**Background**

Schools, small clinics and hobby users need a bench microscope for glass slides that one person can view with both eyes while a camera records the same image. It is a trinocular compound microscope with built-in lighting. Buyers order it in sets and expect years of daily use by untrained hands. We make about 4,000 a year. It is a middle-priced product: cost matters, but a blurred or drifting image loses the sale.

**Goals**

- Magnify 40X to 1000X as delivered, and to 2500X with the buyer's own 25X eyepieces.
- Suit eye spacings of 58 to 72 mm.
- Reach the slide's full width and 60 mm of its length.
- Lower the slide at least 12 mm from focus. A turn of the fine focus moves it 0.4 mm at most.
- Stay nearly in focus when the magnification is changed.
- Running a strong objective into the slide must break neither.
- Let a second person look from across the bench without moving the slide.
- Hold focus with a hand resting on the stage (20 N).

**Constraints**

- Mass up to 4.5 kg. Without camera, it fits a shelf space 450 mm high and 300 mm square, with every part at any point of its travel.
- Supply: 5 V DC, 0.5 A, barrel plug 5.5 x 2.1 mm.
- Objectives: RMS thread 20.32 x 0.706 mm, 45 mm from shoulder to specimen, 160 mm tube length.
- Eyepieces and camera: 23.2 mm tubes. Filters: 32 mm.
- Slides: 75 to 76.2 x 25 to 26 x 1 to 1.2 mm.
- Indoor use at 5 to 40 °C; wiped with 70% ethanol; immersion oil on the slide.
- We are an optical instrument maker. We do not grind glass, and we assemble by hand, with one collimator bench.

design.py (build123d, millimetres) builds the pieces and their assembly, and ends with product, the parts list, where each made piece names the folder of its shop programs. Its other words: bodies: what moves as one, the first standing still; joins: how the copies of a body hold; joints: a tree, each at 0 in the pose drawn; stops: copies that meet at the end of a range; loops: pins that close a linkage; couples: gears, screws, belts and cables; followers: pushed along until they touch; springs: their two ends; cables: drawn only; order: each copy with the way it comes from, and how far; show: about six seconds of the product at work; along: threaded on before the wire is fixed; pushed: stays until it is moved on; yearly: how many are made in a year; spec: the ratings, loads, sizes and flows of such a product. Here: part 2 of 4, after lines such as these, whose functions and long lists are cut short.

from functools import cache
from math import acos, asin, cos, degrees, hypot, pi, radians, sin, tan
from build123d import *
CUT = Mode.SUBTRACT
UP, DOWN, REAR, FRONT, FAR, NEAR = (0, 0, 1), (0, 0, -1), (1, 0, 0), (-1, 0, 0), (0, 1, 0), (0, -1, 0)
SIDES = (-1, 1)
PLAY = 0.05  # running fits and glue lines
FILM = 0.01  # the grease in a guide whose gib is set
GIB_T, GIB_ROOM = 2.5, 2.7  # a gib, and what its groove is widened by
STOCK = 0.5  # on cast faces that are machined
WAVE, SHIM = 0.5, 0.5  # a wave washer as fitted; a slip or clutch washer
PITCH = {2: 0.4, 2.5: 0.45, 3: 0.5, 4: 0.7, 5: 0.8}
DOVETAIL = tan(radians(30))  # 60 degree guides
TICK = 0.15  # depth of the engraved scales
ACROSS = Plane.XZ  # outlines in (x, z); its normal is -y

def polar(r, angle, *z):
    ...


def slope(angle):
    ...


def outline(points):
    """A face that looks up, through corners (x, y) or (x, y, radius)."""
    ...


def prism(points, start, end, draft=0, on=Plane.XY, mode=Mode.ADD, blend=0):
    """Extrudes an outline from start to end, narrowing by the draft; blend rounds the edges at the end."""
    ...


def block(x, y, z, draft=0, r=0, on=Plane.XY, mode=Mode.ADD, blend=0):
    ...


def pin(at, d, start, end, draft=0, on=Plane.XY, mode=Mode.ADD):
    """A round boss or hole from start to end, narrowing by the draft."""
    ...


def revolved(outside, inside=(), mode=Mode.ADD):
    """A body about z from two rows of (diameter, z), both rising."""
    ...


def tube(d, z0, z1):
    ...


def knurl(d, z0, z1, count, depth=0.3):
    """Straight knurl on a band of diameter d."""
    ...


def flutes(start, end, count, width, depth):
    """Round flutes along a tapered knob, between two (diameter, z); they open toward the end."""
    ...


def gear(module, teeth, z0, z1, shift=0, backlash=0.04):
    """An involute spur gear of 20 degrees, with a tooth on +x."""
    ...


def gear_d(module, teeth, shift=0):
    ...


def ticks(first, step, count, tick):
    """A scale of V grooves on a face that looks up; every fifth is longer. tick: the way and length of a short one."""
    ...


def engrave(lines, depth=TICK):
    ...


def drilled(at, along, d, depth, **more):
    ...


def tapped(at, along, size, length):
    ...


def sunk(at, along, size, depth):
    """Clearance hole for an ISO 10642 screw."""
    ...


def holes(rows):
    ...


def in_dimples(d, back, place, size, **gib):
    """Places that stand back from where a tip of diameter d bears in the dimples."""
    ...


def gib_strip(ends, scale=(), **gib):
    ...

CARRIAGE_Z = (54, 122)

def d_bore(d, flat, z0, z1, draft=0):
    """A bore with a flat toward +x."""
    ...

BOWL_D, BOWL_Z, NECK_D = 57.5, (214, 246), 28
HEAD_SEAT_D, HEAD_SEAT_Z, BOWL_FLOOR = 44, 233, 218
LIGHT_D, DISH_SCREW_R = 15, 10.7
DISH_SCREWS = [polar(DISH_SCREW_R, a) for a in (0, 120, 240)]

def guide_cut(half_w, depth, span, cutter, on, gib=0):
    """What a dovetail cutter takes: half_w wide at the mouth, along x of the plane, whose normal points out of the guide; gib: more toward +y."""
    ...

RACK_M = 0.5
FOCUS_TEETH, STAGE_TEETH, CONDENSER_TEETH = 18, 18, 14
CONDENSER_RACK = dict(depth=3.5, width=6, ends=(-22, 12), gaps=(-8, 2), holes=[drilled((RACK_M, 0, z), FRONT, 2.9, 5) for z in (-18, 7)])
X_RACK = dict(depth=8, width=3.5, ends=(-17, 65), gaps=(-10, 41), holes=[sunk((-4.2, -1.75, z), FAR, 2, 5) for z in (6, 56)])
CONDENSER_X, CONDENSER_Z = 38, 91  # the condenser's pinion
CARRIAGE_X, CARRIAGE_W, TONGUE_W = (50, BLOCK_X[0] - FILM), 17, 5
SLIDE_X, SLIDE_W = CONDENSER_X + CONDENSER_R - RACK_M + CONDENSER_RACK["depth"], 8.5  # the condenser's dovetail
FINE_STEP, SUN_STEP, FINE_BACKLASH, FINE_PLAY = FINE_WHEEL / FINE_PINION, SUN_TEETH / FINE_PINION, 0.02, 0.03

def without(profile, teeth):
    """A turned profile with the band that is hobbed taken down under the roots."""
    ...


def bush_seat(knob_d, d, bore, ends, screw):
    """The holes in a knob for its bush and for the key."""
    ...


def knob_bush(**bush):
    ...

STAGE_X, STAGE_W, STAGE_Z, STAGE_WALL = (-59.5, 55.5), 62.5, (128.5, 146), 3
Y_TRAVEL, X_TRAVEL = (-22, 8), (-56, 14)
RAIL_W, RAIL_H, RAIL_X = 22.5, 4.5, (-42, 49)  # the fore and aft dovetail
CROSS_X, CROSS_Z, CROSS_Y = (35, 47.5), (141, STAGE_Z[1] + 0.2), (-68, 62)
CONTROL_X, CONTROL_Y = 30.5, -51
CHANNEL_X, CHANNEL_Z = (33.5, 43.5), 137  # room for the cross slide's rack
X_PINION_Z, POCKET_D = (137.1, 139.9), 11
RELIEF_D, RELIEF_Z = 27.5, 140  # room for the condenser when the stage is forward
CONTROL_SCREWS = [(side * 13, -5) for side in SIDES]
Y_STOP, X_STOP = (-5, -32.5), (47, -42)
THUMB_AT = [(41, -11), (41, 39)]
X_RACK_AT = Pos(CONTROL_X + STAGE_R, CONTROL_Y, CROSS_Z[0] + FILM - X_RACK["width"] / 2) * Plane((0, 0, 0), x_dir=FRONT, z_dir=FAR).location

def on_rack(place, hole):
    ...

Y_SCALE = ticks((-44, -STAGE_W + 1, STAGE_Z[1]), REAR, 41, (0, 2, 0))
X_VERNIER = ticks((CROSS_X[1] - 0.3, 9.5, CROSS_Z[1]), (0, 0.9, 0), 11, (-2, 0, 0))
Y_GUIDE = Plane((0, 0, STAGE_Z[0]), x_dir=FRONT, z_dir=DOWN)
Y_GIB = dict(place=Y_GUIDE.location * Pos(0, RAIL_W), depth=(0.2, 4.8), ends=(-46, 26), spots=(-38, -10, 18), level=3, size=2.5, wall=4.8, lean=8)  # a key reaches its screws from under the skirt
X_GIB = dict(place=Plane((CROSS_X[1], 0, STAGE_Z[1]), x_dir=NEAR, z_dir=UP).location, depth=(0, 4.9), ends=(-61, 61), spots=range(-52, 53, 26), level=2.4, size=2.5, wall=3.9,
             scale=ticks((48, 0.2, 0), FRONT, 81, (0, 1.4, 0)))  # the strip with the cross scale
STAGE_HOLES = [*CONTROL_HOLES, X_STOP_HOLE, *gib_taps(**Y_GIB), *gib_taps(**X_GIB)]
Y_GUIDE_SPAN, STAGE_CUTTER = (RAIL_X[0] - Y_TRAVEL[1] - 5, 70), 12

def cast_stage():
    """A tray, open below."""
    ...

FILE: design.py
def cross_section(play=0, gib=0):
    front, rear, z = CROSS_X[0], CROSS_X[1] + gib, CROSS_Z[0] + play
    flare = lambda z: (STAGE_Z[1] - z) * DOVETAIL - play
    return [(front - flare(z), z), (rear + flare(z), z), (rear + flare(CROSS_Z[1]), CROSS_Z[1]), (front - flare(CROSS_Z[1]), CROSS_Z[1])]


def make_stage():
    with BuildPart() as stage:
        add(cast_stage())
        block((-70, 70), (-70, 70), STAGE_Z, mode=Mode.INTERSECT)
        prism(cross_section(gib=GIB_ROOM), -70, 70, on=ACROSS, mode=CUT)
        block(CHANNEL_X, (-70, 70), (CHANNEL_Z, CROSS_Z[0]), mode=CUT)
        guide_cut(RAIL_W, RAIL_H + 0.5, (-Y_GUIDE_SPAN[1], -Y_GUIDE_SPAN[0]), STAGE_CUTTER, Y_GUIDE, GIB_ROOM)
        pin((CONTROL_X, CONTROL_Y), POCKET_D, STAGE_Z[0], X_PINION_Z[1] + SHIM, mode=CUT)
        pin((-Y_TRAVEL[0], 0), RELIEF_D, STAGE_Z[0], RELIEF_Z, mode=CUT)
        holes(STAGE_HOLES)
        engrave(Y_SCALE)
    return stage.part


def make_y_gib():
    return gib_strip(**Y_GIB)


def make_x_gib():
    return gib_strip(**X_GIB)


X_SLOT = (X_STOP[1] - X_TRAVEL[1] + 0.19, X_STOP[1] - X_TRAVEL[0] - 0.19, 2.381, 1.7)  # from, to, width, depth
CROSS_EDGE, CROSS_R = 2.6, 4  # the dovetail's edges are blunted, and its ends rounded
X_RACK_HOLES = [tapped((*on_rack(X_RACK_AT, h), CROSS_Z[0] + FILM), UP, 2, 6.5) for h in X_RACK["holes"]]
CROSS_HOLES = [*X_RACK_HOLES, *(tapped((*p, CROSS_Z[1]), DOWN, 3, 6.5) for p in THUMB_AT)]


def make_cross_slide():
    start, end, width, depth = X_SLOT
    with BuildPart() as slide:
        prism(cross_section(FILM), -CROSS_Y[0], -CROSS_Y[1], on=ACROSS)
        block((CROSS_X[0] - CROSS_EDGE, CROSS_X[1] + CROSS_EDGE), CROSS_Y, CROSS_Z, r=CROSS_R, mode=Mode.INTERSECT)
        with BuildSketch(Plane.XY.offset(CROSS_Z[0])), Locations((X_STOP[0], (start + end) / 2)):
            SlotCenterToCenter(end - start, width, rotation=90)
        extrude(amount=depth, mode=CUT)
        holes(CROSS_HOLES)
        engrave(X_VERNIER)
    return slide.part


# The stage control: about the axis of its post.
POST_D, POST_END, CONTROL_Z, SPINDLE_D = 14, 90.5, (115.5, STAGE_Z[0]), 7.5
Y_PINION_Z, Y_KNOB_Z, X_KNOB_Z = (118.6, 121.9), (69.5, POST_END - WAVE), (54, 69)
STAGE_PINION_D, X_SHAFT_D, X_SHAFT_BORE, POST_FLOOR = gear_d(RACK_M, STAGE_TEETH), 4, 4.03, Y_PINION_Z[0] - SHIM
Y_SPINDLE = [*tube(SPINDLE_D - FINE_PLAY, 75, Y_PINION_Z[0]), *tube(STAGE_PINION_D, *Y_PINION_Z), *tube(SPINDLE_D - FINE_PLAY, Y_PINION_Z[1], X_PINION_Z[0] - WAVE - SHIM)]
Y_SPINDLE_BORE = [*tube(4.4, Y_SPINDLE[0][1], 109), *tube(X_SHAFT_BORE, 109, Y_SPINDLE[-1][1])]  # the X shaft's bearing is reamed
X_PINION_BORE, X_KNURL = tube(3.5, *X_PINION_Z), (3.52, X_PINION_Z[0], X_PINION_Z[1] - 0.3, 16, 0.1)
X_SHAFT = [*tube(X_SHAFT_D, 57, X_PINION_Z[0]), *tube(*X_KNURL[:3]), (3.3, X_PINION_Z[1]), (3.3, X_PINION_Z[1] + 0.35)]
Y_FLAT, X_FLAT = (3.4, Y_SPINDLE[0][1], 84), (1.5, X_SHAFT[0][1], 67)  # from the axis, from, to
POST_HOLES = [drilled((0, 0, POST_FLOOR), DOWN, SPINDLE_D - 0.2, 30, ream=SPINDLE_D), *(drilled((*p, CONTROL_Z[0]), UP, 3.4, 5) for p in CONTROL_SCREWS)]


@cache
def cast_control_post():
    floor, (bottom, top) = POST_FLOOR, CONTROL_Z
    with BuildPart() as post:
        block((-18.5, 18.5), (-11, 9), (bottom, floor), 1, 1.5)
        block((-18.4, 18.4), (-10.9, 3.4), (floor, top), 1, 1.5)
        pin((0, 0), POST_D + 0.3, bottom, POST_END, 0.8)
        block((-6.5, 6.5), (-8, 12), (top, floor), 2, 2, mode=CUT)
        for x, y in CONTROL_SCREWS:
            block((x - 3.4, x + 3.4), (y - 3.6, y + 6), (top, floor + 1.5), 2, 2, mode=CUT)
        pin((0, 0), SPINDLE_D - 0.7, floor, POST_END, 1, mode=CUT)
    return post.part


def make_control_post():
    with BuildPart() as post:
        add(cast_control_post())
        holes(POST_HOLES)
    return post.part


def make_y_spindle():
    with BuildPart() as spindle:
        revolved(without(Y_SPINDLE, STAGE_PINION_D))
        gear(RACK_M, STAGE_TEETH, *Y_PINION_Z)
        revolved(Y_SPINDLE_BORE, mode=CUT)
        block((Y_FLAT[0], 5), (-5, 5), Y_FLAT[1:], mode=CUT)
    return spindle.part


def make_x_shaft():
    with BuildPart() as shaft:
        revolved(X_SHAFT)
        knurl(*X_KNURL)
        block((X_FLAT[0], 5), (-5, 5), X_FLAT[1:], mode=CUT)
    return shaft.part


def make_x_pinion():
    with BuildPart() as pinion:
        gear(RACK_M, STAGE_TEETH, *X_PINION_Z)
        revolved(X_PINION_BORE, mode=CUT)
    return pinion.part


# Ribbed knobs: z = 0 is the open end.
KNOB_WALL = 2.5
Y_KNOB = dict(d=28, height=Y_KNOB_Z[1] - Y_KNOB_Z[0], blind=False, bush=dict(d=12.5, bore=SPINDLE_D, ends=(0, Y_KNOB_Z[1] - Y_KNOB_Z[0]), screw=10))
X_KNOB = dict(d=24.5, height=X_KNOB_Z[1] - X_KNOB_Z[0], blind=True, bush=dict(d=9, bore=X_SHAFT_BORE, ends=(0, 10), screw=6))


def knob_holes(d, height, blind, bush):
    return bush_seat(d, **bush)


def ribbed_knob(d, height, blind, bush):
    end, top = height - KNOB_WALL, d - height * 2 * slope(1)
    with BuildPart() as knob:
        revolved([(d, 0), (top, height, 1)], [(d - 2 * KNOB_WALL, 0), (top - 2 * KNOB_WALL, end), (0, end), (0, height)])
        flutes((d, -0.1), (top, height), 24, 1.6, 0.5)
        pin((0, 0), bush["d"] + 4.5, end, 0, 0.5)
        pin((0, 0), bush["d"] - 0.3, 0, end if blind else height, 0.5, mode=CUT)
    return knob.part


def make_y_knob():
    with BuildPart() as knob:
        add(ribbed_knob(**Y_KNOB))
        holes(knob_holes(**Y_KNOB))
    return knob.part


def make_x_knob():
    with BuildPart() as knob:
        add(ribbed_knob(**X_KNOB))
        holes(knob_holes(**X_KNOB))
    return knob.part


def make_y_bush():
    return knob_bush(**Y_KNOB["bush"])


def make_x_bush():
    return knob_bush(**X_KNOB["bush"])


# The slide holder takes a slide of 75 to 76.2 x 25 to 26 in its corner.
# Where they can pass under an objective, holder and finger are no higher than the slide.
HOLDER_T, FINGER_T, CORNER, PIVOT, PIVOT_R = 1.9, 0.91, (19, -21), (33, 71), 10
HOLDER_STEP = ((14, 26.5), (-17.6, 62))  # milled down to the finger's thickness
ARM_TIP, TIP_BEVEL = -17, (0.9, 20)  # height at the tip, angle
FINGER_SWING, FINGER_PIN = 30, polar(13, -70)
FINGER_AT = Pos(*PIVOT) * Rot(0, 0, 10)  # empty, it lies on its stop, 3 mm past the corner of a 75 x 25 slide
RAMP_X, RAMP_ANGLE, RAMP_R = -13, 15, 1
SPACER_D, SPACER_H, CAP_D = 5, 5, 19
SPRING_WIRE, SPRING_BEND, SPRING_Z, SPRING_LEG = 0.9, 1.4, 5.1, 1.8
SPRING_COILS = (3.5, 4.05, 4.6, 5.15, 5.7, 6.25, 6.8, 7.35)
HOLDER_HOLES = [tapped((*PIVOT, HOLDER_T), DOWN, 2, 3), drilled((FINGER_AT * Pos(*FINGER_PIN, HOLDER_T)).position, DOWN, 1.8, 3.5, ream=1.98)]


def make_slide_holder():
    (x, y), back = CORNER, CROSS_X[1] - 0.5
    with BuildPart() as holder:
        prism([(back, y - 10, 2), (back, 4, 1), (41, 6, 5), (41, 22, 5), (back, 24, 1), (back, 56, 4), (PIVOT[0] + PIVOT_R, 62, 4), (PIVOT[0] + PIVOT_R, PIVOT[1] + PIVOT_R, 9.5),
               (PIVOT[0] - PIVOT_R, PIVOT[1] + PIVOT_R, 9.5), (PIVOT[0] - PIVOT_R, 54), (x, 53), (x, 43, 1), (27, 36, 2), (27, -1, 2), (x, -8, 1), (x, y), (ARM_TIP, y, 3), (ARM_TIP, y - 10, 4)], 0, HOLDER_T)
        block(*HOLDER_STEP, (FINGER_T, HOLDER_T), r=3.2, mode=CUT)
        prism([(ARM_TIP, TIP_BEVEL[0]), (ARM_TIP + 5, TIP_BEVEL[0] + 5 * slope(TIP_BEVEL[1])), (ARM_TIP, 5)], 0, 40, on=ACROSS, mode=CUT)
        pin((x + 0.3, y + 1.1), 2.5, 0, HOLDER_T, mode=CUT)
        for p in THUMB_AT:
            pin(p, 3.3, 0, HOLDER_T, mode=CUT)
        holes(HOLDER_HOLES)
    return holder.part


def spiral_moves():
    """The finger's spring as the wire bender makes it: (feed, turn, bend, radius). It runs clockwise outward from the cap to the finger, which winds it onto the spacer as it opens."""
    return [(SPRING_LEG, 0, 90, SPRING_BEND), *((0, 90 * (k == 0), 180, r) for k, r in enumerate(SPRING_COILS)), (0, 90, 90, SPRING_BEND), (SPRING_Z - SPRING_BEND - HOLDER_T - 0.2, 0, 0, 0)]


FINGER_DROP = HOLDER_T + WAVE  # a wave washer holds the finger up against the rim of the cap
SPRING_START = ((SPRING_COILS[0] - 0.3, SPRING_BEND, SPRING_Z + SPRING_BEND + SPRING_LEG), DOWN, NEAR)


@cache
def spiral_path():
    at, heading, toward = map(Vector, SPRING_START)
    edges = []
    for feed, turn, bend, r in spiral_moves():
        if feed:
            edges.append(Edge.make_line(at, at := at + heading * feed))
        toward = toward.rotate(Axis((0, 0, 0), heading), turn)
        if bend:
            centre, axis = at + toward * r, Axis((0, 0, 0), heading.cross(toward))
            edges.append(Edge.make_three_point_arc(at, centre - toward.rotate(axis, bend / 2) * r, at := centre - toward.rotate(axis, bend) * r))
            heading, toward = heading.rotate(axis, bend), toward.rotate(axis, bend)
    return Wire(edges)


def make_finger_spring():
    with BuildPart() as spring:
        with BuildSketch(Plane(SPRING_START[0])):
            Circle(SPRING_WIRE / 2)
        sweep(path=spiral_path())
    return spring.part


def finger_outline():
    """The finger laid flat, about its pivot; two horns meet the stop pin."""
    pin_half = degrees(asin(1 / hypot(*FINGER_PIN)))
    shut, opened = -70 - pin_half, -70 + pin_half + FINGER_SWING
    return [(-10, -6, 3), (*polar(15, -95), 2), (*polar(15, shut), 0.5), polar(PIVOT_R, shut), polar(PIVOT_R, opened), (*polar(15, opened), 0.5), (*polar(15, -15), 2), (PIVOT_R, 4, 4),
            (7, 14, 6), (7, 29, 2.9), (1, 29, 2.9), (-1, 10, 6), (-25, 7, 30), (-60, -15, 2.4), (-57, -20, 2.4), (-26, -7, 8)]


RAMP_RUN = (FINGER_DROP - (2 * RAMP_R + FINGER_T) * (1 - cos(radians(RAMP_ANGLE)))) / sin(radians(RAMP_ANGLE))
FINGER_TOP = FINGER_DROP + FINGER_T
SPRING_END = tuple(spiral_path() @ 1)
FINGER_HOLES = [drilled((0, 0, FINGER_TOP), DOWN, SPACER_D + 0.1, 2), drilled((*SPRING_END[:2], FINGER_TOP), DOWN, SPRING_WIRE + 0.1, 2)]


def make_finger():
    run = FINGER_DROP / slope(RAMP_ANGLE)
    lean = FINGER_T * slope(RAMP_ANGLE / 2)
    with BuildPart() as finger:
        prism(finger_outline(), 0, FINGER_TOP)
        prism([(20, FINGER_DROP), (RAMP_X, FINGER_DROP, RAMP_R), (RAMP_X - run, 0, RAMP_R + FINGER_T), (-70, 0), (-70, FINGER_T), (RAMP_X - run - lean, FINGER_T, RAMP_R),
               (RAMP_X - lean, FINGER_TOP, RAMP_R + FINGER_T), (20, FINGER_TOP)], -40, 40, on=ACROSS, mode=Mode.INTERSECT)
        holes(FINGER_HOLES)
    return finger.part


CAP_TOP = 10 + PLAY
CAP = [(CAP_D, FINGER_TOP), (CAP_D, CAP_TOP - 2), (CAP_D - 4, CAP_TOP)]
CAP_BORE = [*tube(17, CAP[0][1], HOLDER_T + SPACER_H), *tube(2.2, HOLDER_T + SPACER_H, CAP_TOP)]


def cap_holes():
    return [drilled((*SPRING_START[0][:2], HOLDER_T + SPACER_H), UP, SPRING_WIRE + 0.1, 1.7), sunk((0, 0, CAP_TOP), DOWN, 2, 4)]


def make_spring_cap():
    with BuildPart() as cap:
        revolved(CAP, CAP_BORE)
        holes(cap_holes())
    return cap.part


# ---------------------------------------------------------------- condenser
RING_D, RING_BORE, RING_Z = 52, 37, (115, CARRIAGE_Z[1])
CHEEK_X, CHEEK_W, CHEEK_Z, CONDENSER_DROP = (31, CARRIAGE_X[0] - PLAY), 15.5, (63, 84), 8
CHEEK_SEAT, CHEEK_SPOT = 14.8, 12.7
AXLE_D, AXLE_JOURNAL, AXLE_FLAT, AXLE_END = 5, 8.5, 1.9, 37
CONDENSER_STOP = tapped((CHEEK_X[0], 0, CONDENSER_Z + CONDENSER_RACK["holes"][1]["at"][2] + 2.5 + CONDENSER_DROP + 2), REAR, 4, 8)
RING_SCREW = tapped((-RING_D / 2, 0, sum(RING_Z) / 2), REAR, 3, 9)
CONDENSER_GUIDE = Plane((CHEEK_X[1], 0, 0), x_dir=UP, z_dir=REAR)


@cache
def condenser_channel():
    with BuildPart() as channel:
        block((CHEEK_X[0] + 1.8, 60), (-8.1, 8.1), (CHEEK_Z[0] - 1, RING_Z[1] + 1), 0.8, 1.5)
        block((CHEEK_X[0], CHEEK_X[0] + 6.5), (-4, 4), (RING_Z[1] + 1, CONDENSER_STOP["at"][2] - 4.5), 1, 1.5, mode=CUT)  # a rib for the stop screw
    return channel.part


@cache
def cast_condenser_holder():
    rear = CHEEK_X[1] + 0.9
    with BuildPart() as holder:
        pin((0, 0), RING_D, *RING_Z, 1.5)
        block((18, rear), (-CHEEK_W, CHEEK_W), RING_Z, 1.5, 1)
        block((CHEEK_X[0] - 0.5, rear), (-CHEEK_W, CHEEK_W), (RING_Z[0], CHEEK_Z[0]), 0.7, 1)
        prism([(20, CHEEK_Z[1] + 8), (CHEEK_X[0], CHEEK_Z[1] + 2), (CONDENSER_X, CHEEK_Z[1] - 3), (CONDENSER_X + 0.5, CHEEK_Z[0]), (20, CHEEK_Z[0])], -20, 20, on=ACROSS, mode=CUT)
        add(condenser_channel(), mode=CUT)
        pin((0, 0), RING_BORE - 0.6, *RING_Z, 2, mode=CUT)
    return holder.part


def make_condenser_holder():
    with BuildPart() as holder:
        add(cast_condenser_holder())
        split(bisect_by=Plane.YZ.offset(CHEEK_X[1]), keep=Keep.BOTTOM)
        guide_cut(SLIDE_W + PLAY * 1.6, CHEEK_X[1] - SLIDE_X + 0.3, (40, 140), STAGE_CUTTER, CONDENSER_GUIDE)
        pin((0, 0), RING_BORE, *RING_Z, mode=CUT)
        for side, d in ((1, AXLE_JOURNAL), (-1, AXLE_D)):
            pin((CONDENSER_X, CONDENSER_Z), d, 0, side * CHEEK_SEAT, on=ACROSS, mode=CUT)
            pin((CONDENSER_X, CONDENSER_Z), CHEEK_SPOT, side * CHEEK_SEAT, side * 20, on=ACROSS, mode=CUT)
        holes([CONDENSER_STOP, RING_SCREW])
    return holder.part


AXLE_FACE, AXLE_PINION_D, AXLE_SLOT = (-3, 3), gear_d(RACK_M, CONDENSER_TEETH), (1, 1.5)
AXLE_NUT_Z = AXLE_END - 3
AXLE = [(6, -CHEEK_SEAT - 3.5), (9.5, -CHEEK_SEAT - 2.6), (11, -CHEEK_SEAT - 1.4), (11, -CHEEK_SEAT), *tube(AXLE_JOURNAL - PLAY, -CHEEK_SEAT, -10), *tube(AXLE_D - PLAY, -10, AXLE_FACE[0]),
        *tube(AXLE_PINION_D, *AXLE_FACE), *tube(AXLE_D - PLAY, AXLE_FACE[1], AXLE_NUT_Z - 2), *tube(4, AXLE_NUT_Z - 2, AXLE_END - 0.4), (3.2, AXLE_END)]
AXLE_FLAT_Z = (20, AXLE_NUT_Z - 2)
AXLE_THREAD = (True, 4, PITCH[4], AXLE_NUT_Z - 0.8, AXLE_END)
TENSION_NUT = tube(10.5, 0, 3)
TENSION_NUT_HOLES = [tapped((0, 0, 3), DOWN, 4, 5), *(drilled((side * 3.7, 0, 3), DOWN, 1.3, 4) for side in SIDES)]


def make_condenser_pinion():
    with BuildPart() as axle:
        revolved(without(AXLE, AXLE_PINION_D))
        gear(RACK_M, CONDENSER_TEETH, *AXLE_FACE)
        block((AXLE_FLAT, 4), (-4, 4), AXLE_FLAT_Z, mode=CUT)
        block((-6, 6), (-AXLE_SLOT[0] / 2, AXLE_SLOT[0] / 2), (AXLE[0][1], AXLE[0][1] + AXLE_SLOT[1]), mode=CUT)
    return axle.part


CONDENSER_KNOB = (22, 24, AXLE_END)  # diameter, from, to


def make_condenser_knob():
    d, start, end = CONDENSER_KNOB
    web = AXLE_NUT_Z - KNOB_WALL
    with BuildPart() as knob:
        revolved([(d, start), (d - 0.5, end, 1)], [(d - 5, start), (d - 5.3, web), (0, web), (0, AXLE_NUT_Z), (11, AXLE_NUT_Z), (11.2, end)])
        flutes((d, start - 0.1), (d - 0.5, end), 20, 1.6, 0.5)
        pin((0, 0), 10, web, CHEEK_SEAT + WAVE, 0.5)
        pin((0, 0), AXLE_D + 0.4, CHEEK_SEAT, AXLE_FLAT_Z[0] + 1, 0.5, mode=CUT)
        d_bore(AXLE_D + 0.25, AXLE_FLAT + 0.15, AXLE_FLAT_Z[0] + 1, AXLE_NUT_Z, 0.5)
    return knob.part


def make_tension_nut():
    with BuildPart() as nut:
        revolved(TENSION_NUT)
        holes(TENSION_NUT_HOLES)
    return nut.part


BARREL_Z, BARREL_D, IRIS_H, IRIS_SWING, IRIS_ANGLE = (108, STAGE_Z[1] - 0.3), 50, 5.5, 90, 135
ABBE = [(23, 136), (13, 143.4)]  # lower and upper lens: diameter, seat; the cone between them passes NA 1.25
CONDENSER = [(BARREL_D - 1, BARREL_Z[0]), (BARREL_D, BARREL_Z[0] + 0.5), (BARREL_D, RING_Z[0]), *tube(RING_BORE - PLAY, RING_Z[0], RING_Z[1] - 0.5), *tube(26, RING_Z[1] - 0.5, ABBE[0][1]),
             *tube(18, 140.5, BARREL_Z[1] - 1.5), (15, BARREL_Z[1])]
CONDENSER_BORE = [*tube(RING_BORE - 2, BARREL_Z[0], BARREL_Z[0] + IRIS_H), *tube(ABBE[0][0] + PLAY, BARREL_Z[0] + IRIS_H, ABBE[0][1]), (21.4, ABBE[0][1]),
                  *tube(11.8, ABBE[1][1] - 0.8, ABBE[1][1]), *tube(ABBE[1][0] + PLAY, ABBE[1][1], BARREL_Z[1])]
LEVER_W, LEVER_NOTCH = 3, 2.5
FILTER_PIVOT, FILTER_Z, FILTER_TAB = (0, 21.3), (BARREL_Z[0] - 3.5, BARREL_Z[0] - PLAY), 240
FILTER_PEG_D = 3
FILTER_PEG = Vector(polar((BARREL_D + FILTER_PEG_D) / 2 + 0.02, 112)) - Vector(FILTER_PIVOT)  # from the pivot; it meets the barrel shut and open, and stays outside the iris lever's sector
FILTER_SWING = 2 * FILTER_PEG.get_angle(Vector(FAR))
FILTER_HOLE = [tapped((*FILTER_PIVOT, BARREL_Z[0]), UP, 3, 5)]
LEVER_EDGES = [[tuple(Vector(r, side * LEVER_W / 2).rotate(Axis.Z, angle))[:2] for r in (10, 40)] for side, angle in ((-1, IRIS_ANGLE), (1, IRIS_ANGLE + IRIS_SWING))]


def make_condenser_barrel():
    with BuildPart() as barrel:
        revolved(CONDENSER, CONDENSER_BORE)
        prism([*LEVER_EDGES[0], *LEVER_EDGES[1][::-1]], BARREL_Z[0], BARREL_Z[0] + LEVER_NOTCH, mode=CUT)
        holes(FILTER_HOLE)
    return barrel.part

def make_filter_ring():
    """Takes a 32 mm filter; its tab passes under the iris lever."""
    with BuildPart() as ring:
        pin((0, 0), 37, *FILTER_Z, 1)
        pin(FILTER_PIVOT, 9, *FILTER_Z, 1)
        block((17, BARREL_D / 2 + 2.5), (-3, 3), FILTER_Z, 1, on=Plane.XY.rotated((0, 0, FILTER_TAB)))
        lug = Plane(FILTER_PIVOT, x_dir=FILTER_PEG, z_dir=UP)
        block((0, FILTER_PEG.length + 2.5), (-2.5, 2.5), FILTER_Z, 1, 2, lug)
        pin((FILTER_PEG.length, 0), FILTER_PEG_D, FILTER_Z[1], FILTER_Z[1] + 2.5, on=lug)
        revolved([*tube(29, FILTER_Z[0], FILTER_Z[0] + 1.2), *tube(32.3, FILTER_Z[0] + 1.2, FILTER_Z[1])], mode=CUT)
        pin(FILTER_PIVOT, 3.2, *FILTER_Z, mode=CUT)
    return ring.part


# ---------------------------------------------------------------- nosepiece and objectives
LEAN, PORT_R, SHOULDER_Z, PARFOCAL, TURRET_POSE = 20, 20, 196, 45, 43
RMS_D, RMS_PITCH, RMS_LENGTH, RMS_RELIEF = 20.32, 0.706, 4.5, 1.3  # RMS objective thread
NOSEPIECE = Pos(0, 0, SHOULDER_Z) * Rot(0, LEAN, 0) * Pos(-PORT_R, 0, 0)
PORTS = [Rot(0, 0, 90 * k) * Pos(PORT_R, 0, 0) * Rot(0, -LEAN, 0) for k in range(4)]
TURRET_D, TURRET_TOP, SPIGOT_D, SEAT_D = 64, 8.5, 8, 24
cone_z = lambda r: (r - PORT_R) * slope(LEAN) - 1.4
TURRET = [(16, cone_z(8)), (TURRET_D, cone_z(TURRET_D / 2)), (TURRET_D, TURRET_TOP - 0.4), (TURRET_D - 0.8, TURRET_TOP)]
TURRET_BORE = tube(SPIGOT_D, TURRET[0][1], TURRET_TOP)
NOTCH_D, NOTCH_DEPTH, BALL_D, BALL_Z = 2.381, 0.45, 3, 5.7
NOTCH_R = TURRET_D / 2 + NOTCH_D / 2 - NOTCH_DEPTH


def make_turret():
    with BuildPart() as turret:
        revolved(TURRET, TURRET_BORE)
        for k, port in enumerate(PORTS):
            pin((0, 0), RMS_D, 0, 15, on=Plane(port), mode=CUT)
            pin((0, 0), SEAT_D, 0, -5, on=Plane(port), mode=CUT)
            pin(polar(NOTCH_R, 90 * k), NOTCH_D, 0, TURRET_TOP, mode=CUT)
    return turret.part


DISH_D, DISH_Z, DISH_FLOOR, DISH_SPOT = 63, (TURRET_TOP + PLAY, 15.5), 11.5, 36
DISH_TOP = Plane(NOSEPIECE.inverse() * Pos(0, 0, BOWL_Z[0]))  # the face that meets the bowl
SPIGOT_END = TURRET[0][1] - WAVE
PAD_X, PAD_W, LEAF_SCREW_Z, LEAF_SCREW_Y = 35, 6.5, 17.5, 3.2
PAD_RELIEF = (PAD_X - 1.2, 14.7)  # floor and top of the room behind the free part of the detent leaf
DISH_TAPS = [tapped(DISH_TOP.from_local_coords((*p, 0)), -DISH_TOP.z_dir, 2.5, 10) for p in DISH_SCREWS[1:]] + [tapped(DISH_TOP.from_local_coords((*DISH_SCREWS[0], 0)), -DISH_TOP.z_dir, 2.5, 5)]
LEAF_HOLES = [tapped((PAD_X, side * LEAF_SCREW_Y, LEAF_SCREW_Z), FRONT, 2, 4) for side in SIDES]
PIVOT_HOLE, PIVOT_WASHER = tapped((0, 0, SPIGOT_END), UP, 4, 9), (4.3, 12, 1)


@cache
def cast_dish():
    neck, under = DISH_TOP.origin.X, DISH_Z[0] - STOCK
    with BuildPart() as dish:
        revolved([(DISH_D, under), (DISH_D - 0.5, DISH_Z[1], 1), (DISH_D - 5, DISH_Z[1], 1), (30, DISH_FLOOR, 30), (0, DISH_FLOOR)], [(0, under)])
        pin((neck + 0.6, 0), NECK_D + 0.6, under, 24, 2)
        block((neck + 10, PAD_X + STOCK), (-PAD_W, PAD_W), (under, 20.5), 1.5, 1)
        pin((0, 0), DISH_SPOT, STOCK, 20, on=DISH_TOP, mode=CUT)
        pin((0, 0), SPIGOT_D + 1.2, under, SPIGOT_END - STOCK, 1.5)
        pin((neck + 1, 0), LIGHT_D - 3, 24, under, 2, mode=CUT)
        block((25.7, 29.7), (-6, 6), (under, 13.5), 3, 1.5, mode=CUT)
    return dish.part


def make_dish():
    with BuildPart() as dish:
        add(cast_dish())
        revolved(tube(80, SPIGOT_END - 1, DISH_Z[0]), [(0, SPIGOT_END - 1.1), (0, SPIGOT_END), (SPIGOT_D - PLAY, SPIGOT_END), (SPIGOT_D - PLAY, DISH_Z[0])], CUT)
        pin((0, 0), DISH_SPOT, 0, 1, on=DISH_TOP, mode=CUT)
        pin((0, 0), LIGHT_D, 0, -14, on=DISH_TOP, mode=CUT)
        split(bisect_by=Plane.YZ.offset(PAD_X), keep=Keep.BOTTOM)
        block((PAD_RELIEF[0], PAD_X), (-10, 10), (0, PAD_RELIEF[1]), mode=CUT)
        holes([*DISH_TAPS, *LEAF_HOLES, PIVOT_HOLE])
    return dish.part


LEAF_T, LEAF_BEND_Z, LEAF_ANGLE, LEAF_R, LEAF_SEAT = 0.3, 14.5, 4, 3, 2.4
BALL_AT = Vector(TURRET_D / 2 + BALL_D / 2, 0, BALL_Z)
LEAF_OUTLINE = [(-6, 20.3, 2), (6, 20.3, 2), (6, 13, 3), (2.8, 2.7, 2.5), (-2.8, 2.7, 2.5), (-6, 13, 3)]  # y, z
LEAF_CUTS = [*(((side * LEAF_SCREW_Y, LEAF_SCREW_Z), 2.2) for side in SIDES), ((0, 10.7), 4), ((0, BALL_Z), LEAF_SEAT + PLAY)]  # place, diameter


def make_detent_leaf():
    knee, drop = LEAF_BEND_Z, 14 * slope(LEAF_ANGLE)
    with BuildPart() as leaf:
        prism(LEAF_OUTLINE, PAD_X - 2, PAD_X + 1, on=Plane.YZ)
        prism([(PAD_X, 21), (PAD_X, knee, LEAF_R), (PAD_X - drop, knee - 14), (PAD_X - drop + LEAF_T, knee - 14), (PAD_X + LEAF_T, knee, LEAF_R + LEAF_T), (PAD_X + LEAF_T, 21)], -8, 8, on=ACROSS, mode=Mode.INTERSECT)
        for at, d in LEAF_CUTS:
            pin(at, d, PAD_X - 2, PAD_X + 1, on=Plane.YZ, mode=CUT)
    return leaf.part


# Objectives: z = 0 is the shoulder. Each lens cell is centred on a collimator as it is glued, on a shim chosen to make it parfocal
OBJECTIVE_BORE, NOSE_D, CELL_D, NOSE_STROKE = 17.4, 16.5, 10, 2
PISTON_L, CELL_SHIM, BAFFLE_THREAD = 12, (6.2, CELL_D - 0.2, 0.2), (18, 0.5)
OBJECTIVE_KNURL = (25, -12, -6, 60)
BARREL_END = {"long": -32, "short": -26.5}
WORKING = {10: 4.5, 40: 0.6, 100: 0.3}  # from the front lens to the specimen
LEDGE_Z, BAFFLE_Z = BARREL_END["long"] + 3, RMS_LENGTH - 3


def barrel_profile(kind):
    end = BARREL_END[kind]
    return ([(19.7, end), (20.5, end + 0.4), (20.5, -14), *tube(21.5, -14, -12), *tube(*OBJECTIVE_KNURL[:3]), *tube(23, -6, 0), *tube(19.3, 0, RMS_RELIEF), (RMS_D, RMS_RELIEF), (RMS_D, RMS_LENGTH - 0.4), (RMS_D - 0.8, RMS_LENGTH)],
            [*tube(NOSE_D, end, LEDGE_Z), *tube(OBJECTIVE_BORE, LEDGE_Z, BAFFLE_Z), *tube(BAFFLE_THREAD[0], BAFFLE_Z, RMS_LENGTH)] if kind == "long" else
            [*tube(12, end, end + 3), *tube(OBJECTIVE_BORE, end + 3, RMS_LENGTH)])


def objective_barrel(kind):
    with BuildPart() as barrel:
        revolved(*barrel_profile(kind))
        knurl(*OBJECTIVE_KNURL)
    return barrel.part


def make_long_barrel():
    return objective_barrel("long")


def make_short_barrel():
    return objective_barrel("short")


def nose_profile(tip, top):
    piston = LEDGE_Z + PISTON_L
    return ([(7.4, tip), *tube(8, tip + 0.3, tip + 1.2), (NOSE_D - 2, tip + 1.6), *tube(NOSE_D - FINE_PLAY, tip + 2.6, LEDGE_Z), *tube(OBJECTIVE_BORE - FINE_PLAY, LEDGE_Z, piston), *tube(13, piston, top)],
            [*tube(6, tip, tip + 2.4), *tube(CELL_D, tip + 2.4, top)])


FIXED_NOSE = nose_profile(WORKING[10] - PARFOCAL + 0.6, LEDGE_Z + PISTON_L + 2)
SPRUNG_NOSE = nose_profile(WORKING[40] - PARFOCAL + 0.6, BAFFLE_Z - NOSE_STROKE)
BAFFLE = ([(BAFFLE_THREAD[0] - 0.8, BAFFLE_Z), *tube(BAFFLE_THREAD[0], BAFFLE_Z + 0.4, RMS_LENGTH)], tube(9, BAFFLE_Z, RMS_LENGTH))
BAFFLE_HOLES = [drilled((side * 6.5, 0, RMS_LENGTH), DOWN, 1.5, 1.5) for side in SIDES]  # for a pin key
NOSE_SPRING = dict(wire=1, outer=16.5, active_coils=4, free_length=23, fitted_length=BAFFLE_Z - LEDGE_Z - PISTON_L)


def turned(outside, inside=()):
    with BuildPart() as piece:
        revolved(outside, inside)
    return piece.part


def make_fixed_nose():
    return turned(*FIXED_NOSE)


def make_sprung_nose():
    return turned(*SPRUNG_NOSE)


def make_baffle():
    with BuildPart() as baffle:
        revolved(*BAFFLE)
        holes(BAFFLE_HOLES)
    return baffle.part


def coil(wire, outer, fitted_length, **more):
    return turned(tube(outer, 0, fitted_length), tube(outer - 2 * wire, 0, fitted_length))


def make_nose_spring():
    return coil(**NOSE_SPRING)


# ---------------------------------------------------------------- head
# FACE is the 45 degree face: +x is the near side, +y runs up the face, +z out along the eyetubes.
FACE = Plane((-53, 0, 298), x_dir=NEAR, z_dir=(-1, 0, 1))
FACE_U, FACE_W, FACE_DEPTH = (-28.5, 17.5), 61, 17
HEAD_Z, HEAD_REAR, HEAD_W, HEAD_WALL, SEAM_Z, ROOF_T = (249.5, 298), 41.5, 46.5, 3, 277.5, 4
SEAM_X, CHIN_X, WAIST_X = (-23.7, -24.3), -45, -7.5
FLANGE_D, PILLAR_Y, PILLAR_H, PRISM_W, HEAD_BORE = 72, 16.5, 40, 11, 18
HEAD_FLOOR = HEAD_Z[1] - ROOF_T - PILLAR_H
RIDGE = [(x, HEAD_FLOOR + STOCK + z) for x, z in ((13, 0), (17, 3.8), (21, 0))]
PRISM_X, PRISM_SEAT_W, SEAT_R = (-20.5, 11), 21, 4.8  # the prism lies in a milled seat across the floor
PRISM_WINDOW = ((-19, 4), (-8, 8))  # air under the face where it reflects
RING_SCREWS = [polar(13, a) for a in (0, 120, 240)]
GUIDE_SCREWS = [(side * 56.5, u) for side in SIDES for u in (-23, 9.3)]
STRAP_W, STRAP_T, STRAP_SCREW_X, STRAP_TOP = 21, 0.91, 6.5, -5.5
GUIDE_T, EYE_X, EYE_TRAVEL = 7, 29, (-1.5, 8.5)
SLEEVE_THREAD = (24, 0.75)


def on_face(x, u, n):
    return FACE.from_local_coords((x, u, n))


def side_view(u, n):
    p = on_face(0, u, n)
    return (p.X, p.Z)


@cache
def head_body(wall=0):
    """The outside of housing and cover together, or the room in them."""
    low, high = FACE_U[0] + wall, FACE_U[1] - wall
    bottom, top, lip = (HEAD_FLOOR + STOCK, HEAD_Z[1] - ROOF_T, 0.6) if wall else (HEAD_Z[0] - STOCK, HEAD_Z[1], 0)
    brow = side_view(high - lip, 0)
    profile = [side_view(high, wall + STOCK), side_view(low, wall + STOCK), side_view(low + lip, wall / 3 - FACE_DEPTH), (CHIN_X + wall / 2, bottom), (HEAD_REAR - 1 - wall, bottom),
               (HEAD_REAR - wall, top), (brow[0] + brow[1] - top, top)]
    crease = side_view(0, -FACE_DEPTH)
    crease_x = crease[0] + SEAM_Z - crease[1] - wall / 2
    plan = [(-150, -1), (-150, FACE_W - wall + 0.5), (crease_x, FACE_W - wall - 0.3), (WAIST_X - wall / 2, HEAD_W - wall), (150, HEAD_W - wall - 5), (150, -1)]
    lean = Vector(1, 0.02, 1)
    with BuildPart() as half:
        add(Solid.extrude(Pos(Vector(0, 0, SEAM_Z) - lean * 40) * outline(plan), lean * 80))
        prism(profile, 0, -70, on=ACROSS, mode=Mode.INTERSECT)
    with BuildPart() as body:
        add([half.part, half.part.mirror(Plane.XZ)])
        if not wall:
            fillet(body.edges().filter_by(lambda e: e.center().X > HEAD_REAR - 2 and abs(e.center().Y) > 30), 1.5)
    return body.part


SEAM = [(SEAM_X[0], SEAM_Z), (100, SEAM_Z), (100, SEAM_Z + 41), (2 * SEAM_X[1] - SEAM_X[0], SEAM_Z + 41)]  # round the cover
RING_HOLES = [drilled((0, 0, HEAD_Z[0]), UP, HEAD_BORE, 6), *(tapped((*p, HEAD_Z[0]), UP, 3, 8) for p in RING_SCREWS)]
PILLAR_HOLES = [tapped((0, side * PILLAR_Y, HEAD_FLOOR), DOWN, 3, 6) for side in SIDES]
FACE_HOLES = [tapped(on_face(*p, 0), -FACE.z_dir, 3, 7) for p in GUIDE_SCREWS]
BROW_HOLES = [tapped(on_face(0, FACE_U[1], STRAP_TOP), -FACE.y_dir, 2, 4.5)]
HOUSING_HOLES = [*RING_HOLES, *PILLAR_HOLES, *FACE_HOLES, *BROW_HOLES]


@cache
def head_room():
    """The room in the housing, less its screw posts, the lip under the brow and a ridge across the floor."""
    with BuildPart() as room:
        add(head_body(HEAD_WALL))
        for x, u in GUIDE_SCREWS:
            dx, du = (x / abs(x), u / abs(u))
            block((x - 3.4 * dx, x + 12 * dx), (u - 3.8 * du, u + 12 * du), (-27, STOCK), 1.3, 3, FACE, CUT)
        lip = FACE_U[1] - HEAD_WALL - 0.6
        for points in ([side_view(lip, -19), side_view(lip - 0.3, -30), (SEAM_X[0] + 2, HEAD_Z[1])], RIDGE):
            prism(points, -70, 70, on=ACROSS, mode=CUT)
    return room.part


@cache
def cast_head_housing():
    with BuildPart() as housing:
        add(head_body())
        prism(SEAM, -70, 70, on=ACROSS, mode=CUT)
        add(head_room(), mode=CUT)
    return housing.part


def make_head_housing():
    with BuildPart() as housing:
        add(cast_head_housing())
        split(bisect_by=Plane.XY.offset(HEAD_Z[0]), keep=Keep.TOP)
        split(bisect_by=FACE, keep=Keep.BOTTOM)
        block((PRISM_X[0] - PLAY, PRISM_X[1] + PLAY), (-PRISM_SEAT_W, PRISM_SEAT_W), (HEAD_FLOOR, HEAD_FLOOR + STOCK), r=SEAT_R, mode=CUT)
        block(*PRISM_WINDOW, (HEAD_Z[0], HEAD_FLOOR), r=SEAT_R, mode=CUT)
        holes(HOUSING_HOLES)
    return housing.part


COVER_SCREWS = [sunk((0, side * PILLAR_Y, HEAD_Z[1]), DOWN, 3, 5) for side in SIDES]
COVER_HOLES = [*COVER_SCREWS, drilled((0, 0, HEAD_Z[1]), DOWN, 23, 7, tap=SLEEVE_THREAD[0], pitch=SLEEVE_THREAD[1], tap_depth=5.5)]


@cache
def cast_head_cover():
    with BuildPart() as cover:
        add(head_body())
        add(head_body(HEAD_WALL), mode=CUT)
        prism(SEAM, -70, 70, on=ACROSS, mode=Mode.INTERSECT)
    return cover.part


def make_head_cover():
    with BuildPart() as cover:
        add(cast_head_cover())
        holes(COVER_HOLES)
    return cover.part


HEAD_SHIFT = 2.5  # toward the slackened head screw; 1.7 takes the lip past the two set screws
HEAD_RING = [*tube(HEAD_SEAT_D - 2 * HEAD_SHIFT, HEAD_SEAT_Z + 0.5, HEAD_SEAT_Z + 1), (32, BOWL_Z[1]), *tube(FLANGE_D, BOWL_Z[1], HEAD_Z[0])]
HEAD_RING_BORE = tube(HEAD_BORE, HEAD_RING[0][1], HEAD_Z[0])
TUBE_LENS_Z = (BOWL_Z[1] - 8, BOWL_Z[1])  # makes up for the 30 mm by which the head lengthens the 160 mm tube
HEAD_RING_HOLES = [sunk((*p, HEAD_RING[0][1]), UP, 3, 17) for p in RING_SCREWS]


def head_ring_r(z):
    (d0, z0), (d1, z1) = HEAD_RING[1:3]
    return (d0 + (d1 - d0) * (z - z0) / (z1 - z0)) / 2


def make_dovetail_ring():
    with BuildPart() as ring:
        revolved(HEAD_RING, HEAD_RING_BORE)
        holes(HEAD_RING_HOLES)
    return ring.part


# The camera port: z = 0 is the top of the cover. All three tubes have the 23.2 mm eyepiece bore.
TUBE_BORE, CAMERA_D, PORT_H, CAMERA_TOP, PORT_SCREW_Z = 23.2, 25, 50, 83, 28
CAMERA_FOOT, CAMERA_WAIST = 10, (24.4, 14, 30)  # the set screws stand in the waist: the tube draws out 12 mm and no further
PORT_LENS = (19, 5, CAMERA_FOOT - 1)  # the camera is in focus with the eyepieces when the tube is drawn out 5 mm
PORT_SLEEVE = [(23.2, -5.5), (24, -5.1), (24, -1.3), *tube(23, -1.3, 0), (42, 0), (36.7, PORT_H - 1), (35, PORT_H)]
PORT_SLEEVE_BORE = [*tube(PORT_LENS[0], -5.5, CAMERA_FOOT - 1), *tube(CAMERA_D + PLAY, CAMERA_FOOT - 1, PORT_H)]
PORT_HOLES = [tapped(polar(19.6, a, PORT_SCREW_Z), polar(-1, a, 0), 3, 8.5) for a in (-41, 79, 199)]
CAMERA_TUBE = [*tube(CAMERA_D, CAMERA_FOOT, CAMERA_WAIST[1]), *tube(*CAMERA_WAIST), *tube(CAMERA_D, CAMERA_WAIST[2], PORT_H), (31, PORT_H), (31, PORT_H + 2.2), (29.4, PORT_H + 3), *tube(CAMERA_D + 0.4, PORT_H + 3, CAMERA_TOP)]
CAMERA_BORE = [*tube(20, CAMERA_FOOT, CAMERA_TOP - 40), *tube(TUBE_BORE, CAMERA_TOP - 40, CAMERA_TOP)]


def make_port_sleeve():
    with BuildPart() as sleeve:
        revolved(PORT_SLEEVE, PORT_SLEEVE_BORE)
        holes(PORT_HOLES)
    return sleeve.part


def make_camera_tube():
    return turned(CAMERA_TUBE, CAMERA_BORE)


# The sliding eyetubes, in the coordinates of FACE; a slide's own origin is on its eyetube.
# A forked lever under the slides' tongues moves them equally, and a sprung gib keeps their setting
EYE_W, EYE_FLOOR, EYE_TOP, EYE_LENGTH = 13, 3, GUIDE_T + 0.1, (-35, 20)
GRIP_TOP, GRIP_X, GRIP_PAD = EYE_TOP + 3, (-27, 33.5), (19, 2.4)
EYE_APERTURE, SOCKET_SCREW_U, SPIGOT, EYE_STOP, GRIP_SCREW = 17.5, 10.7, 26, (-24, -10.3), (-24, -3.5)
EYE_WINDOW = (16, 49, 10.5)  # from, to, half its height
EYE_SLOT = (EYE_X + EYE_STOP[0] + EYE_TRAVEL[0] + 0.19, EYE_X + EYE_STOP[0] + EYE_TRAVEL[1] - 0.19, 2.381)
SIDE_PRISM, SPLITTER, PRISM_SEAT = 10, (9, 8), 0.5  # half sizes; the depth of their milled seats
LINK_T, LINK_SIZE, LINK_SLOT = 1.52, (11, 3), (6.5, 2.1)  # half its length and width; the slots: from, wide
LINK_PIN = (-EYE_X - sum(EYE_TRAVEL) / 2, -8)
TONGUE, TONGUE_RELIEF = (-19.5, -1), (-18, EYE_FLOOR + LINK_T + 0.2)  # its inner corner; where its underside steps up, and to what
EYE_GIB = dict(place=Pos(0, -EYE_W, GUIDE_T) * Rot(0, 0, 180), depth=(0.1, 3.9), ends=(-55, 55), spots=(-40, -18, 18, 40), level=2.3, size=2.5)
GIB_SPRING = dict(wire=0.4, outer=2.4, active_coils=11, free_length=10.2, fitted_length=8.5)  # 5 N each
GIB_SPRINGS = in_dimples(GIB_SPRING["outer"], 0, **EYE_GIB)
GUIDE_HOLES = [*(sunk((x, u, EYE_FLOOR if u > 0 else GUIDE_T), DOWN, 3, 8) for x, u in GUIDE_SCREWS), drilled((0, 0, EYE_FLOOR), DOWN, 1.8, 4, ream=1.98)]
CHIN_HOLES = [tapped((side * STRAP_SCREW_X, FACE_U[0], GUIDE_T / 2), FAR, 2, 5) for side in SIDES]
SPRING_HOLES = [drilled((at.position.X, FACE_U[0], at.position.Z), FAR, 2.5, 13, tap=3, tap_depth=5.5) for at in GIB_SPRINGS]
EYE_SCALE = ticks((EYE_X - 12 + EYE_TRAVEL[0] - 1, FACE_U[1] - 0.5, GUIDE_T), REAR, 11, (0, -1.8, 0))


def eye_section(play=0, gib=0):
    """(u, n) of the slides' dovetail."""
    low = EYE_FLOOR + play
    return [(side * (EYE_W - play + gib * (side < 0) + (GUIDE_T - n) * DOVETAIL), n) for side, n in ((-1, low), (1, low), (1, EYE_TOP), (-1, EYE_TOP))]


def make_guide_plate():
    with BuildPart() as plate:
        block((-FACE_W, FACE_W), FACE_U, (0, GUIDE_T))
        prism(eye_section(gib=GIB_ROOM), -FACE_W, FACE_W, on=Plane.YZ, mode=CUT)
        with BuildSketch():
            for side in SIDES:
                with Locations((side * (EYE_WINDOW[0] + EYE_WINDOW[1]) / 2, 0)):
                    RectangleRounded(EYE_WINDOW[1] - EYE_WINDOW[0], 2 * EYE_WINDOW[2], 2.5)
                with Locations((side * (EYE_SLOT[0] + EYE_SLOT[1]) / 2, side * EYE_STOP[1])):
                    SlotCenterToCenter(EYE_SLOT[1] - EYE_SLOT[0], EYE_SLOT[2])
        extrude(amount=EYE_FLOOR, mode=CUT)
        with BuildSketch():
            RectangleRounded(2 * SPLITTER[0] + PLAY, 2 * SPLITTER[1] + 5, 2.5)
        extrude(amount=PRISM_SEAT, mode=CUT)
        holes(GUIDE_HOLES + CHIN_HOLES + SPRING_HOLES)
        engrave(EYE_SCALE)
    return plate.part


def make_eye_gib():
    return gib_strip(**EYE_GIB)


def make_gib_spring():
    return coil(**GIB_SPRING)


LINK_HOLE = [drilled((0, 0, LINK_T), DOWN, 1.8, 3, ream=2.03)]


def make_eye_link():
    (length, width), (start, slot) = LINK_SIZE, LINK_SLOT
    fork = [(length, -width, 1), (length, -slot / 2), (start, -slot / 2, 0.8), (start, slot / 2, 0.8), (length, slot / 2), (length, width, 1)]
    with BuildPart() as link:
        prism([*fork, *((-x, -y, *r) for x, y, *r in fork)], 0, LINK_T)
        holes(LINK_HOLE)
    return link.part


EYE_HOLES = [drilled((0, 0, EYE_TOP), DOWN, EYE_APERTURE, 5), drilled((*LINK_PIN, EYE_TOP), DOWN, 1.8, 3.5, ream=1.98),
             *(tapped((*p, EYE_TOP), DOWN, 2, 5.5) for p in (EYE_STOP, GRIP_SCREW, (0, -SOCKET_SCREW_U), (0, SOCKET_SCREW_U)))]


def make_eye_slide():
    with BuildPart() as slide:
        prism(eye_section(FILM), *EYE_LENGTH, on=Plane.YZ)
        block((-45, TONGUE[0]), (TONGUE[1], 25), (0, EYE_TOP), r=3.2, mode=CUT)
        block((-45, TONGUE_RELIEF[0]), (-20, 20), (0, TONGUE_RELIEF[1]), mode=CUT)
        block((-SIDE_PRISM - PLAY / 2, SIDE_PRISM + PLAY / 2), (-20, 20), (0, EYE_FLOOR + PRISM_SEAT), mode=CUT)
        holes(EYE_HOLES)
    return slide.part


def grip(side):
    """The plate over a slide, ribbed at both edges of its outer end; the near one uncovers the scale."""
    (low, high), (start, rise), (inner, end) = FACE_U, GRIP_PAD, GRIP_X
    notch = [(-12, high), (-12, high - 4.5), (inner, high - 4.5)] if side > 0 else [(inner, high)]
    with BuildPart() as plate:
        prism([(side * x, u) for x, u in [(inner, low), (end, low), (end, high), *notch]], EYE_TOP, GRIP_TOP, 1)
        prism([(side * x, u) for x, u in ((start, low + 0.1), (end - 0.1, low + 0.1), (end - 0.1, high - 0.1), (start, high - 0.1))], GRIP_TOP, GRIP_TOP + rise, 1)
        block((side * (start + 2), side * (end - 2.2)), (low + 2.5, high - 2.5), (EYE_TOP, EYE_TOP + rise), 2, mode=CUT)
        for k in range(5):
            for u in (low - 0.3, high + 0.3):
                pin((side * (start + 2.2 + 2.5 * k), u), 1.9, GRIP_TOP + rise, EYE_TOP, 1, mode=CUT)
        pin((0, 0), SPIGOT + 0.6, EYE_TOP, GRIP_TOP, mode=CUT)
        for x, u in [EYE_STOP] if side > 0 else [EYE_STOP, GRIP_SCREW]:
            pin((side * x, side * u), 2.3, EYE_TOP, GRIP_TOP, mode=CUT)
            with Locations((side * x, side * u, GRIP_TOP)):
                Cone(1, 2.25, 1.25, align=(Align.CENTER, Align.CENTER, Align.MAX), mode=CUT)
    return plate.part


def make_near_grip():
    return grip(1)


def make_far_grip():
    return grip(-1)


STRAP_R, STRAP_HOLE = 0.8, 2.4
STRAP_N, STRAP_ENDS = GRIP_TOP + 1, (0.3, STRAP_TOP - 4)


def make_strap():
    (low, high), t = FACE_U, STRAP_T
    with BuildPart() as strap:
        prism([(low, STRAP_ENDS[0]), (low, STRAP_N, STRAP_R), (high, STRAP_N, STRAP_R), (high, STRAP_ENDS[1]), (high + t, STRAP_ENDS[1]), (high + t, STRAP_N + t, STRAP_R + t),
               (low - t, STRAP_N + t, STRAP_R + t), (low - t, STRAP_ENDS[0])], -STRAP_W / 2, STRAP_W / 2, on=Plane.YZ)
        for side in SIDES:
            pin((side * STRAP_SCREW_X, GUIDE_T / 2), STRAP_HOLE, -low, -low + t, on=ACROSS, mode=CUT)
        pin((0, STRAP_TOP), STRAP_HOLE, -high, -high - t, on=ACROSS, mode=CUT)
    return strap.part


# A dog point in the eyetube runs in a quick helical groove of the socket, and stops at its end. As drawn the tube length is right for an eye spacing of 75; at 55 it is 10 mm out.
DIOPTER_D, DIOPTER_LEAD, DIOPTER_TRAVEL, GROOVE = 29.5, 14, (-1.5, 11.5), (1.6, 0.9)  # groove: wide, deep
SKIRT_N, SKIRT_D, SOCKET_TOP, EYETUBE_TOP, EYEPIECE_TOP = GRIP_TOP - DIOPTER_TRAVEL[0], 33, 27.3, 36, 68
DOG_N, DOG_ANGLE, SOCKET_FLOOR = SKIRT_N + 2.2, 130, GRIP_TOP + 2
GROOVE_N = (GRIP_TOP - 1, DOG_N + DIOPTER_TRAVEL[1])
groove_angle = lambda n: DOG_ANGLE + 360 * (n - DOG_N) / DIOPTER_LEAD
SOCKET = [(SPIGOT - 0.6, EYE_TOP), *tube(SPIGOT, EYE_TOP + 0.3, GRIP_TOP), *tube(DIOPTER_D - FINE_PLAY, GRIP_TOP, SOCKET_TOP - 0.4), (DIOPTER_D - 0.8, SOCKET_TOP)]
SOCKET_BORE = [*tube(EYE_APERTURE, EYE_TOP, SOCKET_FLOOR), *tube(SPIGOT, SOCKET_FLOOR, SOCKET_TOP)]
SOCKET_HOLES = [drilled((0, side * SOCKET_SCREW_U, SOCKET_FLOOR), DOWN, 2.6, 6) for side in SIDES]  # it shifts 0.3 each way, to collimate the two eyes
GROOVE_END = [drilled(polar(DIOPTER_D / 2, groove_angle(GROOVE_N[1]), GROOVE_N[1]), polar(-1, groove_angle(GROOVE_N[1]), 0), GROOVE[0], 2.5)]
INDEX_N = (GRIP_TOP, SKIRT_N + DIOPTER_TRAVEL[1])
DIOPTER_RING, DIOPTER_FLUTE, DIOPTER_TICK = (35, 23, 30), 2.381, 0.794
DIOPTER_FLUTES = [polar((DIOPTER_RING[0] + DIOPTER_FLUTE) / 2 - 0.45, 7.5 * k) for k in range(48)]
DIOPTER_TICKS = [(polar((SKIRT_D + DIOPTER_TICK) / 2 - TICK, 90 - 180 * k / DIOPTER_LEAD), 2 if k % 5 else 3) for k in range(21)]  # one for each mm of eye spacing: place, length
EYETUBE = [*tube(SKIRT_D, SKIRT_N, 23), *tube(*DIOPTER_RING), *tube(27, 30, EYETUBE_TOP)]
EYETUBE_BORE = [*tube(DIOPTER_D, SKIRT_N, 28.9), *tube(TUBE_BORE, 28.9, EYETUBE_TOP)]
DOG_HOLE = [tapped(polar(SKIRT_D / 2, DOG_ANGLE, DOG_N), polar(-1, DOG_ANGLE, 0), 2.5, 3)]
EYEPIECE = [(22.6, EYETUBE_TOP - 20), (TUBE_BORE - PLAY, EYETUBE_TOP - 19.5), (TUBE_BORE - PLAY, EYETUBE_TOP), (30.5, EYETUBE_TOP), (30.5, EYEPIECE_TOP - 0.6), (29.3, EYEPIECE_TOP)]
EYE_LENS = (21, EYEPIECE_TOP - 22, EYEPIECE_TOP - 3)  # diameter, from, to
FIELD_N, FIELD_D, FIELD_SEAT = EYETUBE_TOP - 10, 18, 21.6  # the field stop, in the image plane
FIELD_STOP = (tube(FIELD_SEAT - PLAY, FIELD_N - 2, FIELD_N), [(FIELD_D + 1.6, FIELD_N - 2), *tube(FIELD_D, FIELD_N - 0.2, FIELD_N)])
